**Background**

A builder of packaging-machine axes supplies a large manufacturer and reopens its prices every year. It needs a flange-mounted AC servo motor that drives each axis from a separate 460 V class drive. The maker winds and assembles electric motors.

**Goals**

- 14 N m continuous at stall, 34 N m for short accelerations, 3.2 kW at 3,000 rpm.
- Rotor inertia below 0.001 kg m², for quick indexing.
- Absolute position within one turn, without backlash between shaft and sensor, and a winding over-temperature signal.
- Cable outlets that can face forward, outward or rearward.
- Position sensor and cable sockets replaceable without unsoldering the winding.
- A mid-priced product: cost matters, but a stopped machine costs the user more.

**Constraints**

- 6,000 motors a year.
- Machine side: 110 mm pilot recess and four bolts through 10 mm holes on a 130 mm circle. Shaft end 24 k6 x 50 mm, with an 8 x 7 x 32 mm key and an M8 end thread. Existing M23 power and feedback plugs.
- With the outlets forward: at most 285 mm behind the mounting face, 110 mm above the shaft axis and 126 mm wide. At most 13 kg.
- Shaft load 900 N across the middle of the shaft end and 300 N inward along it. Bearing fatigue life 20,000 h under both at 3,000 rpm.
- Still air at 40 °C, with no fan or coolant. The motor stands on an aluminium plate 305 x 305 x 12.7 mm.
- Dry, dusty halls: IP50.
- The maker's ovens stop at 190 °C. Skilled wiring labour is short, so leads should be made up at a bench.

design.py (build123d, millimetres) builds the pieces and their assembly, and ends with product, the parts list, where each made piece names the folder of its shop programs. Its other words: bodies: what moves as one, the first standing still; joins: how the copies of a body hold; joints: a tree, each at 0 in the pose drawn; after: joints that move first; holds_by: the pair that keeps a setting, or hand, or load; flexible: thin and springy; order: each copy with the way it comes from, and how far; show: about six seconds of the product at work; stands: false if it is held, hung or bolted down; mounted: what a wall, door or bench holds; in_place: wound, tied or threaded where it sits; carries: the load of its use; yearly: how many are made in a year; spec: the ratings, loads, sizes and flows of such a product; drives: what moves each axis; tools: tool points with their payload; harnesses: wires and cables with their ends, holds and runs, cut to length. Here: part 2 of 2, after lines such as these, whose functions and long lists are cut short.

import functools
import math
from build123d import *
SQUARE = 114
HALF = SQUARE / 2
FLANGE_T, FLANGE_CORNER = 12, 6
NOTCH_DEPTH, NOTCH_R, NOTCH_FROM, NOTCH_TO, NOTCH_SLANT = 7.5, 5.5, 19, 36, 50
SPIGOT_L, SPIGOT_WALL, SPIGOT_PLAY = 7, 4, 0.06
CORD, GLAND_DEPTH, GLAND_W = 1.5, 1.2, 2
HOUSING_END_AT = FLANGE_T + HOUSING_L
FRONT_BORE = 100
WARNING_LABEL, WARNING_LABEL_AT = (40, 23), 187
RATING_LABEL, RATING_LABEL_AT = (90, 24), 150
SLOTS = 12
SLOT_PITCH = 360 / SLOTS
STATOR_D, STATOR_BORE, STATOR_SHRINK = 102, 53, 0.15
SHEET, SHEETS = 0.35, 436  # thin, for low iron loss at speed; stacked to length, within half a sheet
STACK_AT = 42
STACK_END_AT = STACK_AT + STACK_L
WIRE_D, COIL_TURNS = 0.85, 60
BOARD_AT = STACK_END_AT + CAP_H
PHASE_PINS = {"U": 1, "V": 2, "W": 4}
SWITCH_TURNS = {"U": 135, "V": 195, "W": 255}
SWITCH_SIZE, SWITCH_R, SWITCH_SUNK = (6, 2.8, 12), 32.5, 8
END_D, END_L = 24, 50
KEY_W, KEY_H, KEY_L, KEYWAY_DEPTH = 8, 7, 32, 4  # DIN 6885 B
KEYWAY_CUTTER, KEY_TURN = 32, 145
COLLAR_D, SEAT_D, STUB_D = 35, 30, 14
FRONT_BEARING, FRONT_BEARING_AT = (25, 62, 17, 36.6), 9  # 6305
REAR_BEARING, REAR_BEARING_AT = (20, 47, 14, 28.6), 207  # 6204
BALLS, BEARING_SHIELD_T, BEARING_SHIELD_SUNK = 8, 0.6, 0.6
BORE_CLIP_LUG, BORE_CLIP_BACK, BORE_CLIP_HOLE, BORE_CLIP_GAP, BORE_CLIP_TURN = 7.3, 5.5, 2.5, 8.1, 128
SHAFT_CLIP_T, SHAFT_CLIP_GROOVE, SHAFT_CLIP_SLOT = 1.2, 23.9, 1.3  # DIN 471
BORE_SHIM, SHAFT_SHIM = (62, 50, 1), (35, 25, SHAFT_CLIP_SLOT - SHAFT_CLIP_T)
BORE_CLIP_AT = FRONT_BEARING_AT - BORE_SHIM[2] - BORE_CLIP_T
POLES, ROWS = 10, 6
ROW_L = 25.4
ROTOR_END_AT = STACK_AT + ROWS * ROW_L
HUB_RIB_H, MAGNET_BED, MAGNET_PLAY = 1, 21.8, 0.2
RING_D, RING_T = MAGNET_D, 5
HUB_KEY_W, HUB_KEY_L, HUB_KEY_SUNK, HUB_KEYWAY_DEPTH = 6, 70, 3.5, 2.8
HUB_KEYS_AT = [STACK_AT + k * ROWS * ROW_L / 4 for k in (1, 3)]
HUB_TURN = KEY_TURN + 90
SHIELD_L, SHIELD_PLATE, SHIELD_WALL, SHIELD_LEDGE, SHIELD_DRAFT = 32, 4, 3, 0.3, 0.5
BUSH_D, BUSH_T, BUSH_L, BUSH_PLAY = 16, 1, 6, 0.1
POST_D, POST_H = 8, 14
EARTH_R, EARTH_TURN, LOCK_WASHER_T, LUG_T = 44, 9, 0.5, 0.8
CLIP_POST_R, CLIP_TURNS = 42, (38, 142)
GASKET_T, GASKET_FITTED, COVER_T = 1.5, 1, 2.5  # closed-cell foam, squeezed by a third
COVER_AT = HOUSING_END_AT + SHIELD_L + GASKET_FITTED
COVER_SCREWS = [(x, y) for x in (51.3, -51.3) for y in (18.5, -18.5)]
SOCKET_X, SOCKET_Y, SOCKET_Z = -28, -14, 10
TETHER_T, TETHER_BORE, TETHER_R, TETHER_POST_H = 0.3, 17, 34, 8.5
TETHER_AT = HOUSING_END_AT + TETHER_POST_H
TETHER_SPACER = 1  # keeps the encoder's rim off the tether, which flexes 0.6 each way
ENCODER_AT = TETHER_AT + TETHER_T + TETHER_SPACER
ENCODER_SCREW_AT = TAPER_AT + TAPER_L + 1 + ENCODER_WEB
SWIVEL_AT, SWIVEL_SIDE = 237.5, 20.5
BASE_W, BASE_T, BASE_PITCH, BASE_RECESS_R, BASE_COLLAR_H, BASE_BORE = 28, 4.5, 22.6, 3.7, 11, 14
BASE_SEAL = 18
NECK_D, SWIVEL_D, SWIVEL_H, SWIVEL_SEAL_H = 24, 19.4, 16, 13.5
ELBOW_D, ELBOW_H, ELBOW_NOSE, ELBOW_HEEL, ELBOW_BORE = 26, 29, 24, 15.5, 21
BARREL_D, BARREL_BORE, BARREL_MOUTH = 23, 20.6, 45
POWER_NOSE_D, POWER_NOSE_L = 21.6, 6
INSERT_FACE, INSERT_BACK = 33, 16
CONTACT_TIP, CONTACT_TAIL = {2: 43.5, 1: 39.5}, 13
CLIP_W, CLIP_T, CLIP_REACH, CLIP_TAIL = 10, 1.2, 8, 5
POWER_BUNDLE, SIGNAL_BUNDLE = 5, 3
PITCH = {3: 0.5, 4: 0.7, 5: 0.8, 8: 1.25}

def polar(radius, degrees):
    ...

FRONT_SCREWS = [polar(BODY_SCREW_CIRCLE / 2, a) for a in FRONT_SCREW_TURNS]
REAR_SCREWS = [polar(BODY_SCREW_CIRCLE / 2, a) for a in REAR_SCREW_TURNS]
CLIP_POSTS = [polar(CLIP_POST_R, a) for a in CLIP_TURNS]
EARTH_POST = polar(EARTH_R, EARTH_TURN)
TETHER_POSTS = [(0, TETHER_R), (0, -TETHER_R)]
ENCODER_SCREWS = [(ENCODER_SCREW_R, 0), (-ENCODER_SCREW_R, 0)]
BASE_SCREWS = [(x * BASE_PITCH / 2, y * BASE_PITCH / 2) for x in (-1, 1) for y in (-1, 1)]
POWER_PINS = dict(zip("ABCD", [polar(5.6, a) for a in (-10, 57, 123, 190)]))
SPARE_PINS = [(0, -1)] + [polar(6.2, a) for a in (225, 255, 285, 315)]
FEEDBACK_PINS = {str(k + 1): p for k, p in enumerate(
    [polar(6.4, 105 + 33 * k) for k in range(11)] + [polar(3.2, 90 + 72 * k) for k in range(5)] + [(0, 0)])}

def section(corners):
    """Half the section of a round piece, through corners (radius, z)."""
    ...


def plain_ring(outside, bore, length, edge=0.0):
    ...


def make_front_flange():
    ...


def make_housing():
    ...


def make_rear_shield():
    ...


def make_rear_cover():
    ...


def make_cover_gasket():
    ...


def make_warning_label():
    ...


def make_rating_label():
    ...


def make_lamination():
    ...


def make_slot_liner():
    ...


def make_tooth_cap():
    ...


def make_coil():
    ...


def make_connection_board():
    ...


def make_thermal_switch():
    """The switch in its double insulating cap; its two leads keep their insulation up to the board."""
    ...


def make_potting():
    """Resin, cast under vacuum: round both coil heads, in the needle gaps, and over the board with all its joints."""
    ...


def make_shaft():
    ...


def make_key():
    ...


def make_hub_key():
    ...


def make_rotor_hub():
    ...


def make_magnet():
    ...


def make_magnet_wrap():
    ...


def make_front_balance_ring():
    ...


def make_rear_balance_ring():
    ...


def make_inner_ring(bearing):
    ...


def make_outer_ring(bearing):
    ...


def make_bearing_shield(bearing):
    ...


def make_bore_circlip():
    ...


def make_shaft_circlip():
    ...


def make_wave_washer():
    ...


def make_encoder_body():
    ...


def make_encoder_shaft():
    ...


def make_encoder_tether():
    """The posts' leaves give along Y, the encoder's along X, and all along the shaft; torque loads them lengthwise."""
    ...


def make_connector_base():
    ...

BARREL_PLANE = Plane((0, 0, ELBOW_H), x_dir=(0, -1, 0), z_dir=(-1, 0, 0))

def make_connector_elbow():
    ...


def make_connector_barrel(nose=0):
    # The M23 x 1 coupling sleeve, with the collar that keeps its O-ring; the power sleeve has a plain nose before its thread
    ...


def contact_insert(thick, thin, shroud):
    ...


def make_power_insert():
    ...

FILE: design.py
def make_feedback_insert():
    return contact_insert([], FEEDBACK_PINS.values(), 3)


def make_contact(d):
    with BuildPart() as contact:
        revolve(section([(0, CONTACT_TAIL), (0.7 * d, CONTACT_TAIL), (0.7 * d, INSERT_BACK), (d / 2, INSERT_BACK), (d / 2, CONTACT_TIP[d], 0.4 * d), (0, CONTACT_TIP[d])]), Axis.Z)
    return contact.part


# ---------------------------------------------------------------- small standard parts

def make_o_ring(bore):
    with BuildPart() as ring:
        Torus((bore + CORD) / 2, CORD / 2)
    return ring.part


def make_cable_bush():
    bore, neck, flange = BASE_BORE / 2 - BUSH_T, (BASE_BORE - BUSH_PLAY) / 2, (BUSH_D - BUSH_PLAY) / 2
    with BuildPart() as bush:
        revolve(section([(bore, 0, 0.5), (flange, 0), (flange, -BUSH_T), (neck, -BUSH_T), (neck, -BUSH_L), (bore, -BUSH_L, 0.5)]), Axis.Z)
    return bush.part


def make_lock_washer():
    # DIN 6797 A for M4, with its teeth pressed flat
    with BuildPart() as washer:
        with BuildSketch():
            Circle(4)
            Circle(2.15, mode=Mode.SUBTRACT)
            with PolarLocations(4, 8):
                Rectangle(2, 1, mode=Mode.SUBTRACT)
        extrude(amount=LOCK_WASHER_T)
    return washer.part


def make_cable_clip(bundle):
    """A closed P-clip with its screw hole on the origin and its loop toward -X."""
    loop, bend, x = (bundle + CLIP_T) / 2, 1 + CLIP_T / 2, -CLIP_REACH - bundle / 2
    centre, upper = loop + CLIP_T / 2, 1.5 * CLIP_T + 0.2
    fall = math.degrees(math.asin((centre - upper - bend) / (loop + bend)))
    knee = x + polar(loop + bend, fall)[0]
    with BuildPart() as clip:
        with BuildLine(Plane.XZ) as path:
            Line((CLIP_TAIL, CLIP_T / 2), (x, CLIP_T / 2))
            CenterArc((x, centre), loop, -90, -270 - fall)
            CenterArc((knee, upper + bend), bend, 180 - fall, 90 + fall)
            Line((knee, upper), (CLIP_TAIL, upper))
        with BuildSketch(Plane((CLIP_TAIL, 0, CLIP_T / 2), x_dir=(0, 1, 0), z_dir=(-1, 0, 0))):
            Rectangle(CLIP_W, CLIP_T)
        sweep(path=path.line)
        Hole(2.2)
        fillet(clip.edges().filter_by(Axis.Z).group_by(Axis.X)[-1], 0.4 * CLIP_W)
    return clip.part


CAP_HEADS = {3: (5.5, 3, 2.5), 4: (7, 4, 3), 5: (8.5, 5, 4)}  # ISO 4762: diameter, height, key
BUTTON_HEADS = {3: (5.7, 1.65, 2), 4: (7.6, 2.2, 2.5), 5: (9.5, 2.75, 3)}  # ISO 7380


def make_screw(size, length, button=False):
    d, h, key = (BUTTON_HEADS if button else CAP_HEADS)[size]
    crown = [(d / 2, 0.15 * h), (0.42 * d, 0.6 * h), (0.22 * d + 0.2, h)] if button else [(d / 2, h, 0.1 * size)]
    with BuildPart() as screw:
        revolve(section([(0, -length), (0.38 * size, -length), (size / 2, 0.12 * size - length), (size / 2, 0), (d / 2, 0), *crown, (0, h)]), Axis.Z)
        with BuildSketch(Plane.XY.offset(h)):
            RegularPolygon(key / 2, 6, major_radius=False)
        extrude(amount=-0.55 * h, mode=Mode.SUBTRACT)
    return screw.part


# ---------------------------------------------------------------- places

def on_axis(at, turn=0, across=(0, 0), flipped=False):
    """A place along the shaft, shifted across it and turned about it; a flipped piece faces the shaft end."""
    return Pos(0, 0, HALF) * Plane.YZ.offset(at).location * Pos(*across) * Rot(0, 0, turn) * Rot(180 * flipped, 0, 0)


def shield_places(bearing, at):
    return [on_axis(at + BEARING_SHIELD_SUNK), on_axis(at + bearing[2] - BEARING_SHIELD_SUNK, flipped=True)]


TEETH = [k * SLOT_PITCH for k in range(SLOTS)]
POLE_TURNS = [HUB_TURN + k * 360 / POLES for k in range(POLES)]
SWIVELS = [Location((SWIVEL_AT, side * SWIVEL_SIDE, SQUARE)) for side in (1, -1)]
BARRELS = [swivel * BARREL_PLANE.location for swivel in SWIVELS]
POST_TOP_AT = HOUSING_END_AT + POST_H
FRONT_SEAL, REAR_SEAL, SWIVEL_SEAL = FRONT_BORE - 2.5, STATOR_D - 2.5, round(SWIVEL_D - 2 * GLAND_DEPTH)

if __name__ == "__main__":
    lamination, liner, cap, coil = make_lamination(), make_slot_liner(), make_tooth_cap(), make_coil()
    hub, hub_key, magnet, switch = make_rotor_hub(), make_hub_key(), make_magnet(), make_thermal_switch()
    front_shield, rear_shield = make_bearing_shield(FRONT_BEARING), make_bearing_shield(REAR_BEARING)
    base, elbow = make_connector_base(), make_connector_elbow()
    bush, spacer = make_cable_bush(), plain_ring(6, 3.1, TETHER_SPACER)
    power_contact, signal_contact = make_contact(2), make_contact(1)
    base_seal, swivel_seal, barrel_seal = make_o_ring(BASE_SEAL), make_o_ring(SWIVEL_SEAL), make_o_ring(BARREL_D)
    flange_screw, shield_screw, cover_screw = make_screw(5, 16), make_screw(5, 16, True), make_screw(4, 10, True)
    connector_screw, tether_screw, post_screw = make_screw(3, 10), make_screw(3, 6, True), make_screw(4, 8, True)
    assembly = Compound(children=[
        on_axis(FLANGE_T) * make_housing(),  # Housing-1
        on_axis(0) * make_front_flange(),  # Front flange-1
        on_axis(HOUSING_END_AT) * make_rear_shield(),  # Rear shield-1
        on_axis(COVER_AT - GASKET_FITTED) * make_cover_gasket(),  # Cover gasket-1
        on_axis(COVER_AT) * make_rear_cover(),  # Rear cover-1
        on_axis(FLANGE_T + SPIGOT_L / 2) * make_o_ring(FRONT_SEAL),  # Front O-ring-1
        on_axis(HOUSING_END_AT - SPIGOT_L / 2) * make_o_ring(REAR_SEAL),  # Rear O-ring-1
        *[on_axis(NOTCH_DEPTH, 0, p, True) * flange_screw for p in FRONT_SCREWS],  # Flange screw
        *[on_axis(HOUSING_END_AT + SHIELD_PLATE, 0, p) * shield_screw for p in REAR_SCREWS],  # Shield screw
        *[on_axis(COVER_AT + COVER_T, 0, p) * cover_screw for p in COVER_SCREWS],  # Cover screw
        Location((WARNING_LABEL_AT, -HALF, HALF), (90, 0, 0)) * make_warning_label(),  # Warning label-1
        Location((RATING_LABEL_AT, HALF, HALF), (-90, 0, 0)) * make_rating_label(),  # Rating label-1
        *[on_axis(STACK_AT + k * SHEET) * lamination for k in range(SHEETS)],  # Lamination
        *[on_axis(STACK_AT, a + SLOT_PITCH / 2) * liner for a in TEETH],  # Slot liner
        *[on_axis(at, a, flipped=at == STACK_AT) * cap for at in (STACK_AT, STACK_END_AT) for a in TEETH],  # Tooth cap
        *[on_axis(STACK_AT, a) * coil for a in TEETH],  # Stator coil
        on_axis(BOARD_AT) * make_connection_board(),  # Connection board-1
        *[on_axis(STACK_END_AT - SWITCH_SUNK, a, polar(SWITCH_R, a)) * switch for a in SWITCH_TURNS.values()],  # Thermal switch
        on_axis(STACK_AT) * make_potting(),  # Potting-1
        on_axis(0, KEY_TURN) * make_shaft(),  # Shaft-1
        on_axis(KEY_L / 2 - END_L, KEY_TURN, polar(END_D / 2 - KEYWAY_DEPTH, KEY_TURN)) * Rot(0, 90, 0) * make_key(),  # Key-1
        on_axis(STACK_AT - RING_T) * make_front_balance_ring(),  # Front balance ring-1
        on_axis(ROTOR_END_AT) * make_rear_balance_ring(),  # Rear balance ring-1
        *[on_axis(at, HUB_TURN, polar(SEAT_D / 2 - HUB_KEY_SUNK, HUB_TURN)) * Rot(0, 90, 0) * hub_key for at in HUB_KEYS_AT],  # Hub key
        *[on_axis(STACK_AT + k * ROW_L, HUB_TURN) * hub for k in range(ROWS)],  # Rotor hub
        *[on_axis(STACK_AT + k * ROW_L + MAGNET_PLAY / 2, a, polar(MAGNET_BED, a)) * magnet for k in range(ROWS) for a in POLE_TURNS],  # Rotor magnet
        on_axis(STACK_AT - RING_T) * make_magnet_wrap(),  # Magnet wrap-1
        on_axis(FRONT_BEARING_AT) * make_inner_ring(FRONT_BEARING),  # Front bearing inner ring-1
        on_axis(FRONT_BEARING_AT) * make_outer_ring(FRONT_BEARING),  # Front bearing outer ring-1
        *[place * front_shield for place in shield_places(FRONT_BEARING, FRONT_BEARING_AT)],  # Front bearing shield
        on_axis(FRONT_BEARING_AT, flipped=True) * plain_ring(*BORE_SHIM),  # Bore shim-1
        on_axis(FRONT_BEARING_AT, flipped=True) * plain_ring(*SHAFT_SHIM),  # Shaft shim-1
        on_axis(BORE_CLIP_AT, BORE_CLIP_TURN) * make_bore_circlip(),  # Bore circlip-1
        on_axis(FRONT_BEARING_AT - SHAFT_CLIP_SLOT, 45) * make_shaft_circlip(),  # Shaft circlip-1
        on_axis(REAR_BEARING_AT) * make_inner_ring(REAR_BEARING),  # Rear bearing inner ring-1
        on_axis(REAR_BEARING_AT) * make_outer_ring(REAR_BEARING),  # Rear bearing outer ring-1
        *[place * rear_shield for place in shield_places(REAR_BEARING, REAR_BEARING_AT)],  # Rear bearing shield
        on_axis(REAR_BEARING_AT + REAR_BEARING[2]) * make_wave_washer(),  # Wave washer-1
        on_axis(ENCODER_AT) * make_encoder_body(),  # Encoder body-1
        on_axis(ENCODER_AT) * make_encoder_shaft(),  # Encoder shaft-1
        on_axis(ENCODER_SCREW_AT) * make_screw(4, 12),  # Encoder screw-1
        on_axis(TETHER_AT) * make_encoder_tether(),  # Encoder tether-1
        *[on_axis(TETHER_AT, 0, p, True) * tether_screw for p in ENCODER_SCREWS],  # Tether screw
        *[on_axis(TETHER_AT + TETHER_T, 0, p) * tether_screw for p in TETHER_POSTS],  # Tether screw
        *[on_axis(TETHER_AT + TETHER_T, 0, p) * spacer for p in ENCODER_SCREWS],  # Tether spacer
        on_axis(POST_TOP_AT, CLIP_TURNS[0], CLIP_POSTS[0]) * make_cable_clip(POWER_BUNDLE),  # Power clip-1
        on_axis(POST_TOP_AT, CLIP_TURNS[1], CLIP_POSTS[1]) * make_cable_clip(SIGNAL_BUNDLE),  # Signal clip-1
        *[on_axis(POST_TOP_AT + 2 * CLIP_T + 0.2, 0, p) * post_screw for p in CLIP_POSTS],  # Clip screw
        on_axis(POST_TOP_AT, 0, EARTH_POST) * make_lock_washer(),  # Earth lock washer-1
        on_axis(POST_TOP_AT + LOCK_WASHER_T + LUG_T, 0, EARTH_POST) * post_screw,  # Earth screw-1
        *[place * bush for place in SWIVELS],  # Cable bush
        *[place * base for place in SWIVELS],  # Connector base
        *[place * elbow for place in SWIVELS],  # Connector elbow
        BARRELS[0] * make_connector_barrel(POWER_NOSE_L),  # Power barrel-1
        BARRELS[1] * make_connector_barrel(),  # Feedback barrel-1
        BARRELS[0] * make_power_insert(),  # Power insert-1
        BARRELS[1] * make_feedback_insert(),  # Feedback insert-1
        *[BARRELS[0] * Pos(*p) * power_contact for p in POWER_PINS.values()],  # Power contact
        *[BARRELS[0] * Pos(*p) * signal_contact for p in SPARE_PINS],  # Signal contact
        *[BARRELS[1] * Pos(*p) * signal_contact for p in FEEDBACK_PINS.values()],  # Signal contact
        *[place * Pos(0, 0, GLAND_DEPTH / 2) * base_seal for place in SWIVELS],  # Base O-ring
        *[place * Pos(0, 0, SWIVEL_SEAL_H) * swivel_seal for place in SWIVELS],  # Swivel O-ring
        *[place * Pos(0, 0, ELBOW_NOSE + GLAND_DEPTH / 2) * barrel_seal for place in BARRELS],  # Barrel O-ring
        *[place * Pos(x, y, BASE_T) * connector_screw for place in SWIVELS for x, y in BASE_SCREWS],  # Connector screw
    ])


# ---------------------------------------------------------------- product

def copies(name, last, first=1):
    return [f"{name}-{k}" for k in range(first, last + 1)]


def point(at, across=(0, 0)):
    return [at, across[0], HALF + across[1]]


def put(names, way, travel):
    return {"put": [names] if isinstance(names, str) else names, "from": way, "travel": travel}


def clip_hold(name, turn, bundle):
    return {"by": name, "after": name, "at": point(POST_TOP_AT + CLIP_T + bundle / 2, polar(CLIP_POST_R - CLIP_REACH - bundle / 2, turn)), "along": [0, *polar(1, turn + 90)]}


def swivel_way(swivel):
    return [list((swivel * Pos(0, 0, z)).position) for z in (-BASE_COLLAR_H, SWIVEL_H)]


def contact_end(name, place, pins):
    def tail(x, y):
        return list((place * Pos(x, y, CONTACT_TAIL)).position)
    return {"on": name, "by": "solder", "after": name, "at": tail(0, 0), "out": REAR, "pins": {pin: tail(*p) for pin, p in pins.items()}}


FRONT, REAR, ABOVE = [-1, 0, 0], [1, 0, 0], [0, 0, 1]
LAMINATIONS, LINERS, CAPS, COILS = copies("Lamination", SHEETS), copies("Slot liner", SLOTS), copies("Tooth cap", 2 * SLOTS), copies("Stator coil", SLOTS)
HUBS, HUB_KEYS, MAGNETS = copies("Rotor hub", ROWS), copies("Hub key", len(HUB_KEYS_AT)), copies("Rotor magnet", ROWS * POLES)
RINGS, SWITCHES = ["Front balance ring-1", "Rear balance ring-1"], copies("Thermal switch", len(SWITCH_TURNS))
POWER_INSERT = ["Power insert-1", *copies("Power contact", len(POWER_PINS)), *copies("Signal contact", len(SPARE_PINS))]
FEEDBACK_INSERT = ["Feedback insert-1", *copies("Signal contact", len(SPARE_PINS) + len(FEEDBACK_PINS), len(SPARE_PINS) + 1)]
POWER_SHELL = ["Connector elbow-1", "Power barrel-1", "Barrel O-ring-1"]
FEEDBACK_SHELL = ["Connector elbow-2", "Feedback barrel-1", "Barrel O-ring-2"]
# The two receptacles share their shells and stand under one name; the feedback one is rated 125 V 3.6 A
RECEPTACLE = "M23 angled swivel receptacle, 630 V 28 A, 28 mm flange"
ENCODER = "optical absolute encoder 50 mm, 1024 sin/cos, 9 V 0.1 A, 1:10 taper bore, rated 115 C"
BEARING_6305 = "ball bearing 6305-2RZ/C3, 25 x 62 x 17, FKM seals, polyurea grease for 150 C"
BEARING_6204 = "ball bearing 6204-2RZ/C3, 20 x 47 x 14, FKM seals, polyurea grease for 150 C"
PHASE_WIRES = [("U", "A", "brown"), ("V", "B", "black"), ("W", "C", "blue")]
ENCODER_WIRES = [("SIN+", 1, "black"), ("SIN-", 2, "white"), ("COS+", 3, "red"), ("COS-", 4, "pink"),
                 ("DATA+", 5, "green"), ("DATA-", 6, "yellow"), ("+9V", 11, "orange"), ("0V", 12, "grey")]

product = {
    "name": "Flanged AC servo motor",
    "yearly": 6000,
    "pieces": {
        "Housing": {"folder": "housing", "material": "aluminium 6063-T6", "finish": "black paint"},
        "Front flange": {"folder": "front_flange", "material": "aluminium A380", "finish": "#4f4c4a paint", "inside": "black paint"},
        "Rear shield": {"folder": "rear_shield", "material": "aluminium A380", "finish": "black paint"},
        "Rear cover": {"folder": "rear_cover", "material": "aluminium A380", "finish": "black paint"},
        "Cover gasket": {"folder": "cover_gasket", "material": "foam", "finish": "black rubber"},
        "Warning label": {"folder": "warning_label", "material": "PET", "finish": "#fffde8 plastic"},
        "Rating label": {"folder": "rating_label", "material": "PET", "finish": "#c9cbcd plastic"},
        "Lamination": {"folder": "lamination", "material": "electrical steel M270-35A", "finish": "steel"},
        "Slot liner": {"folder": "slot_liner", "material": "PPSU", "finish": "#e8dcb8 plastic", "flexible": True},
        "Tooth cap": {"folder": "tooth_cap", "material": "PPS-GF40", "finish": "#d8cba8 plastic"},
        "Connection board": {"folder": "connection_board", "material": "FR4", "finish": "green plastic"},
        "Shaft": {"folder": "shaft", "material": "steel C45", "finish": "bright steel"},
        "Rotor hub": {"folder": "rotor_hub", "material": "sintered steel", "finish": "steel"},
        "Front balance ring": {"folder": "front_balance_ring", "material": "brass C360", "finish": "brass"},
        "Rear balance ring": {"folder": "rear_balance_ring", "material": "brass C360", "finish": "brass"},
        "Encoder tether": {"folder": "encoder_tether", "material": "stainless spring steel 301", "finish": "stainless steel"},
        # Of coils, potting and wrap only the wire, resin and cord are bought; they are wound and poured in place
        "Stator coil": {"bought": f"enamelled copper wire {WIRE_D} mm, class H, motor winding of {COIL_TURNS} turns", "material": "copper", "finish": "copper", "grams": 107},
        "Potting": {"bought": "two-part epoxy potting resin, class H", "material": "epoxy resin", "finish": "clear", "grams": 310},
        "Thermal switch": {"bought": "bimetal thermal switch 140 C, normally closed, 1 A, cap and leads with reinforced insulation for 630 V windings, 4 kV test",
                           "material": "PPS-GF40", "finish": "white plastic", "grams": 1},
        "Rotor magnet": {"bought": "neodymium motor magnet N38UH, loaf 12 x 3.7 x 25.2", "material": "neodymium", "finish": "nickel", "grams": 7.8},
        "Magnet wrap": {"bought": "aramid cord for rotor banding, wetted with epoxy", "material": "aramid cord", "finish": "#c9a63c plastic", "grams": 14},
        "Key": {"bought": "square-ended parallel key DIN6885 B 8 x 7 x 32, steel C45", "material": "steel C45", "finish": "bright steel", "grams": 14},
        "Hub key": {"bought": "parallel key DIN6885 A 6 x 6 x 70, steel C45", "material": "steel C45", "finish": "bright steel", "grams": 19},
        "Front bearing inner ring": {"bought": BEARING_6305, "material": "bearing steel 100Cr6", "finish": "bright steel", "grams": 62},
        "Front bearing outer ring": {"bought": BEARING_6305, "material": "bearing steel 100Cr6", "finish": "bright steel", "grams": 160},
        "Front bearing shield": {"bought": BEARING_6305, "material": "steel DC01", "finish": "black rubber", "grams": 4},
        "Rear bearing inner ring": {"bought": BEARING_6204, "material": "bearing steel 100Cr6", "finish": "bright steel", "grams": 30},
        "Rear bearing outer ring": {"bought": BEARING_6204, "material": "bearing steel 100Cr6", "finish": "bright steel", "grams": 73},
        "Rear bearing shield": {"bought": BEARING_6204, "material": "steel DC01", "finish": "black rubber", "grams": 2},
        "Bore circlip": {"bought": "bore circlip DIN 472 62 x 2, groove 65 x 2.15", "material": "spring steel", "finish": "blackened spring steel", "grams": 12, "flexible": True},
        "Shaft circlip": {"bought": "shaft circlip DIN 471 25 x 1.2, groove 23.9 x 1.3", "material": "spring steel", "finish": "blackened spring steel", "grams": 1.8, "flexible": True},
        "Bore shim": {"bought": "shim ring DIN 988 50 x 62 x 1", "material": "spring steel", "finish": "blackened steel", "grams": 8.3},
        "Shaft shim": {"bought": "shim ring DIN 988 25 x 35 x 0.1", "material": "spring steel", "finish": "bright steel", "grams": 0.4},
        "Wave washer": {"bought": "wave spring washer for bearing 6204, 46.6 x 39.2 x 0.6, free height 3.9, 90 N as fitted", "material": "spring steel", "finish": "bright steel", "grams": 2.3, "flexible": True},
        "Encoder body": {"bought": ENCODER, "material": "aluminium", "finish": "aluminium", "grams": 95,
                         "threads": [{"male": False, "d": 3, "pitch": PITCH[3], "from": [x, y, 0], "to": [x, y, 7]} for x, y in ENCODER_SCREWS]},
        "Encoder shaft": {"bought": ENCODER, "material": "stainless steel 303", "finish": "stainless steel", "grams": 25},
        "Connector base": {"bought": RECEPTACLE, "material": "zinc", "finish": "black paint", "grams": 28},
        "Connector elbow": {"bought": RECEPTACLE, "material": "zinc", "finish": "black paint", "grams": 55},
        "Power barrel": {"bought": RECEPTACLE, "material": "brass", "finish": "nickel", "grams": 18},
        "Feedback barrel": {"bought": RECEPTACLE, "material": "brass", "finish": "nickel", "grams": 20},
        "Power insert": {"bought": RECEPTACLE, "material": "PA6-GF30 V0", "finish": "#3c1412 plastic", "grams": 7},
        "Feedback insert": {"bought": RECEPTACLE, "material": "PA6-GF30 V0", "finish": "#5a3a20 plastic", "grams": 7},
        "Power contact": {"bought": RECEPTACLE, "material": "brass", "finish": "gold", "grams": 0.8},
        "Signal contact": {"bought": RECEPTACLE, "material": "brass", "finish": "gold", "grams": 0.2},
        "Swivel O-ring": {"bought": RECEPTACLE, "material": "rubber FKM", "finish": "black rubber", "grams": 0.2},
        "Barrel O-ring": {"bought": RECEPTACLE, "material": "rubber FKM", "finish": "black rubber", "grams": 0.2},
        "Base O-ring": {"bought": f"ORING {BASE_SEAL}x{CORD}", "material": "rubber FKM"},
        "Front O-ring": {"bought": f"ORING {FRONT_SEAL}x{CORD}", "material": "rubber FKM"},
        "Rear O-ring": {"bought": f"ORING {REAR_SEAL}x{CORD}", "material": "rubber FKM"},
        "Cable bush": {"bought": "flanged nylon cable bush for a 14 mm hole, 12 x 14 x 6, heat-stabilised", "material": "PA6", "finish": "white plastic", "grams": 0.4},
        "Power clip": {"bought": "nylon P-clip 5 mm, 10 wide, M4, heat-stabilised", "material": "PA6", "finish": "white plastic", "grams": 0.6, "flexible": True},
        "Signal clip": {"bought": "nylon P-clip 3 mm, 10 wide, M4, heat-stabilised", "material": "PA6", "finish": "white plastic", "grams": 0.5, "flexible": True},
        "Tether spacer": {"bought": "shim ring DIN 988 3 x 6 x 1", "material": "spring steel", "finish": "bright steel", "grams": 0.2},
        # All screws but the earth screw go in with thread locker, which isn't drawn
        "Flange screw": {"bought": "ISO4762 M5x16", "finish": "blackened steel"},
        "Shield screw": {"bought": "ISO7380 M5x16", "finish": "blackened steel"},
        "Cover screw": {"bought": "ISO7380 M4x10", "finish": "blackened steel"},
        "Connector screw": {"bought": "ISO4762 M3x10", "finish": "blackened steel"},
        "Encoder screw": {"bought": "ISO4762 M4x12"},
        "Tether screw": {"bought": "ISO7380 M3x6"},
        "Clip screw": {"bought": "ISO7380 M4x8"},
        "Earth screw": {"bought": "ISO7380 M4x8"},
        "Earth lock washer": {"bought": "toothed lock washer DIN 6797 A 4.3 x 8 x 0.5", "material": "spring steel", "finish": "zinc steel", "grams": 0.1},
    },
    "bodies": {
        "frame": ["Housing-1"],
        "rotor": ["Shaft-1", "Key-1", *RINGS, *HUB_KEYS, *HUBS, *MAGNETS, "Magnet wrap-1", "Front bearing inner ring-1",
                  "Rear bearing inner ring-1", "Shaft shim-1", "Shaft circlip-1", "Encoder shaft-1", "Encoder screw-1"],
        "power elbow": POWER_SHELL + POWER_INSERT,
        "feedback elbow": FEEDBACK_SHELL + FEEDBACK_INSERT,
    },
    "joins": [
        *[[a, b, "glue"] for a, b in zip(LAMINATIONS, LAMINATIONS[1:])],  # bonding varnish, baked under pressure
        *[[name, "Housing-1", "press"] for name in LAMINATIONS],  # the housing is shrunk on
        *[[name, LAMINATIONS[0 if k < SLOTS else -1], "glue"] for k, name in enumerate(CAPS)],
        *[[name, CAPS[k], "tie"] for k, name in enumerate(COILS)],
        *[[name, "Connection board-1", "solder"] for name in (*COILS, *SWITCHES)],
        *[[name, "Potting-1", "glue"] for name in ("Housing-1", "Connection board-1", *SWITCHES, *COILS)],
        *[[name, "Housing-1", "glue"] for name in ("Warning label-1", "Rating label-1")],
        *[[name, "Shaft-1", "press"] for name in ("Key-1", *HUB_KEYS, *RINGS, "Front bearing inner ring-1", "Rear bearing inner ring-1")],
        *[[name, "Shaft-1", "glue"] for name in HUBS],  # retaining compound for 180 C, at 0.2 MPa under the peak torque
        *[[name, HUBS[k // POLES], "glue"] for k, name in enumerate(MAGNETS)],
        *[["Magnet wrap-1", name, "glue"] for name in (*MAGNETS, *RINGS)],
    ],
    "joints": [
        {"name": "shaft", "type": "hinge", "on": "frame", "moves": "rotor", "at": point(0), "axis": REAR},
        {"name": "power swivel", "type": "hinge", "on": "frame", "moves": "power elbow", "at": list(SWIVELS[0].position), "axis": ABOVE,
         "range": [-180, 0], "holds_by": ["Swivel O-ring-1", "Connector elbow-1"]},
        {"name": "feedback swivel", "type": "hinge", "on": "frame", "moves": "feedback elbow", "at": list(SWIVELS[1].position), "axis": ABOVE,
         "range": [0, 180], "holds_by": ["Swivel O-ring-2", "Connector elbow-2"]},
    ],
    # Two parallel paths of 120 turns a phase (0.64 ohm) give 1.72 N m an ampere: 8.2 A at stall, 22 A at the peak, 312 V back at 3000 rpm.
    # The phase sequence U, V, W turns the shaft clockwise, seen from its end (IEC 60034-8), and the encoder then counts up.
    "drives": [{"joint": "shaft", "by": ["Stator coil-1", "Rotor magnet-1"], "rated": 14, "peak": 34, "speed": 18000, "brake": False}],
    "tools": [{"on": "Shaft-1", "at": point(-END_L / 2), "payload_kg": 90}],
    "carries": [{"on": ["Shaft-1"], "newtons": 900}],
    # Rails, all from the separate drive, which also holds the fuses, the overload trip and the stop circuit:
    #   U, V, W, 460 V class, 8.2 A (22 A peak): power contacts A, B, C -> Power harness -> board J1 -> two pairs of coils a phase -> star point
    #   earth: power contact D -> Power harness -> earth screw in the rear shield
    #   9 V, 0.1 A: feedback contacts 11, 12 -> Feedback harness -> encoder, which answers on 1 to 6
    #   24 V, 10 mA sensing loop: feedback contacts 13, 14 -> Feedback harness -> board J2 -> three thermal switches in series
    # Each harness is made up on its receptacle at the bench. Its crimped inner ends go down through the bush and click into their plug housings.
    "harnesses": [
        {"name": "Power", "after": "@power receptacle",
         "ends": {"winding": {"board": "Connection board-1", "ref": "J1", "out": REAR, "fitted_in_place": True},
                  "earth": {"on": "Earth screw-1", "by": "ring M4", "after": "Earth screw-1", "at": point(POST_TOP_AT + LOCK_WASHER_T, EARTH_POST),
                            "out": [0, *polar(1, EARTH_TURN + 145)], "row": REAR},
                  "receptacle": contact_end("Power insert-1", BARRELS[0], POWER_PINS)},
         "holds": {"clip": clip_hold("Power clip-1", CLIP_TURNS[0], POWER_BUNDLE)},
         "runs": [["winding", 40, "clip"], ["earth", 12, "clip"],
                  ["clip", 85, *swivel_way(SWIVELS[0]), "receptacle"]],
         "wires": [*[[phase, f"winding.{PHASE_PINS[phase]}", f"receptacle.{pin}", f"AWG16 PTFE 600 V {colour}", 8.2] for phase, pin, colour in PHASE_WIRES],
                   ["PE", "earth.1", "receptacle.D", "AWG16 PTFE 600 V green-yellow"]]},
        {"name": "Feedback", "after": "@feedback receptacle",
         "ends": {"encoder": {"on": "Encoder body-1", "by": "JST ZH 8", "at": point(ENCODER_AT + SOCKET_Z, (SOCKET_X, SOCKET_Y)), "out": ABOVE, "row": REAR,
                              "fitted_in_place": True},
                  "switch": {"board": "Connection board-1", "ref": "J2", "out": REAR, "fitted_in_place": True},
                  "receptacle": contact_end("Feedback insert-1", BARRELS[1], FEEDBACK_PINS)},
         "holds": {"clip": clip_hold("Signal clip-1", CLIP_TURNS[1], SIGNAL_BUNDLE)},
         "runs": [{"via": ["encoder", 34, "clip"], "cover": "twisted"},
                  {"via": ["switch", 24, "clip"], "cover": "twisted"},
                  {"via": ["clip", 80, *swivel_way(SWIVELS[1]), "receptacle"], "cover": "twisted"}],
         "wires": [*[[net, f"encoder.{k + 1}", f"receptacle.{pin}", f"AWG28 PTFE {colour}", 0.1] for k, (net, pin, colour) in enumerate(ENCODER_WIRES)],
                   ["TS+", "switch.1", "receptacle.13", "AWG26 PTFE blue", 0.01], ["TS-", "switch.2", "receptacle.14", "AWG26 PTFE violet", 0.01]]},
    ],
    "order": [
        {"put": ["Housing-1"]},
        {"group": "stator", "steps": [
            *[put(name, REAR, 2) for name in LAMINATIONS],
            put(LINERS, REAR, 160),
            put(CAPS[:SLOTS], FRONT, 10),
            put(CAPS[SLOTS:], REAR, 10),
            {"put": COILS, "in_place": "wound"},
            put(SWITCHES, REAR, 25),
            put("Connection board-1", REAR, 10)]},
        put("@stator", REAR, 200),  # into the housing at 170 C, 0.2 clear, on a mandrel whose blade lies in a slot's mouth and clocks it
        {"put": ["Potting-1"], "in_place": "poured"},
        {"group": "rotor", "steps": [
            {"put": ["Shaft-1"]},
            put(RINGS[0], REAR, 210),
            put(HUB_KEYS, [0, *polar(1, HUB_TURN)], 10),
            *[put(name, REAR, 210) for name in (*HUBS, RINGS[1])],
            *[put(MAGNETS[k::2 * POLES], [0, *polar(1, POLE_TURNS[k % POLES])], 10) for k in range(2 * POLES)],
            {"put": ["Magnet wrap-1"], "in_place": "wound"},
            put(["Rear bearing inner ring-1", "Rear bearing outer ring-1", *copies("Rear bearing shield", 2)], REAR, 40),
            {"group": "flange", "steps": [
                {"put": ["Front flange-1"]},
                put("Front O-ring-1", REAR, 20),
                put(["Front bearing inner ring-1", "Front bearing outer ring-1", *copies("Front bearing shield", 2)], FRONT, 35),
                put("Bore shim-1", FRONT, 20),
                put("Bore circlip-1", FRONT, 20)]},
            put("@flange", FRONT, 85),
            put("Shaft shim-1", FRONT, 65),
            put("Shaft circlip-1", FRONT, 65)]},
        put("@rotor", FRONT, 240),
        put(copies("Flange screw", 8), FRONT, 30),
        {"group": "shield", "steps": [
            {"put": ["Rear shield-1"]},
            put("Rear O-ring-1", FRONT, 20),
            put("Wave washer-1", FRONT, 25)]},
        put("@shield", REAR, 40),
        put(copies("Shield screw", 4), REAR, 50),
        {"group": "encoder", "steps": [
            {"put": ["Encoder body-1", "Encoder shaft-1"]},
            put(copies("Tether spacer", 2), FRONT, 10),
            put("Encoder tether-1", FRONT, 10),
            put(copies("Tether screw", 2), FRONT, 10)]},
        put("@encoder", REAR, 30),
        put("Encoder screw-1", REAR, 25),
        put(copies("Tether screw", 4, 3), REAR, 35),
        put([*copies("Cable bush", 2), *copies("Base O-ring", 2)], ABOVE, 15),
        put(["Connector base-1", "Swivel O-ring-1"], ABOVE, 20),
        put(["Connector base-2", "Swivel O-ring-2"], ABOVE, 20),
        put(copies("Connector screw", 8), ABOVE, 25),
        # The bare insert is wired first; its leads are then fed in at the barrel's mouth and out of the neck, and it latches home behind them
        {"group": "power receptacle", "steps": [{"put": POWER_INSERT}, put(POWER_SHELL, REAR, 40)]},
        {"group": "feedback receptacle", "steps": [{"put": FEEDBACK_INSERT}, put(FEEDBACK_SHELL, REAR, 40)]},
        put("Earth lock washer-1", REAR, 25),
        put("@power receptacle", ABOVE, 20),
        put("@feedback receptacle", ABOVE, 20),
        put("Earth screw-1", REAR, 30),
        put(["Power clip-1", "Signal clip-1"], REAR, 25),  # sprung over the plugged leads
        put(copies("Clip screw", 2), REAR, 30),
        put("Cover gasket-1", REAR, 10),
        put("Rear cover-1", REAR, 10),
        put(copies("Cover screw", 4), REAR, 15),
        put("Key-1", [0, *polar(1, KEY_TURN)], 10),
        put("Warning label-1", [0, -1, 0], 5),
        put("Rating label-1", [0, 1, 0], 5),
    ],
    "show": [
        {"move": {"power swivel": -180, "feedback swivel": 180}, "seconds": 1.2},
        {"move": {"shaft": 90}, "seconds": 0.6},
        {"move": {"shaft": -90}, "seconds": 0.8},
        {"move": {"shaft": 1080}, "seconds": 2.4, "steady": True},
        {"move": {"power swivel": 0, "feedback swivel": 0}, "seconds": 1.2},
    ],
    "stands": False,
    "mounted": ["Front flange-1"],
    "spec": {"size": [END_L + COVER_AT + COVER_T + BUTTON_HEADS[4][1], SQUARE, SQUARE + ELBOW_H + ELBOW_D / 2], "grams": 11800, "volts": 460, "watts": 3200, "ip": 50,
             "mates": [["Front flange-1", "PCD 130"], ["Shaft-1", "M8"]],
             "loads": [{"on": "Shaft-1", "newtons": 900, "way": [0, 0, -1], "at": point(-END_L / 2)},
                       {"on": "Shaft-1", "newtons": 300, "way": REAR, "at": point(-END_L)},
                       {"joint": "shaft", "newton_metres": 34}]},
}
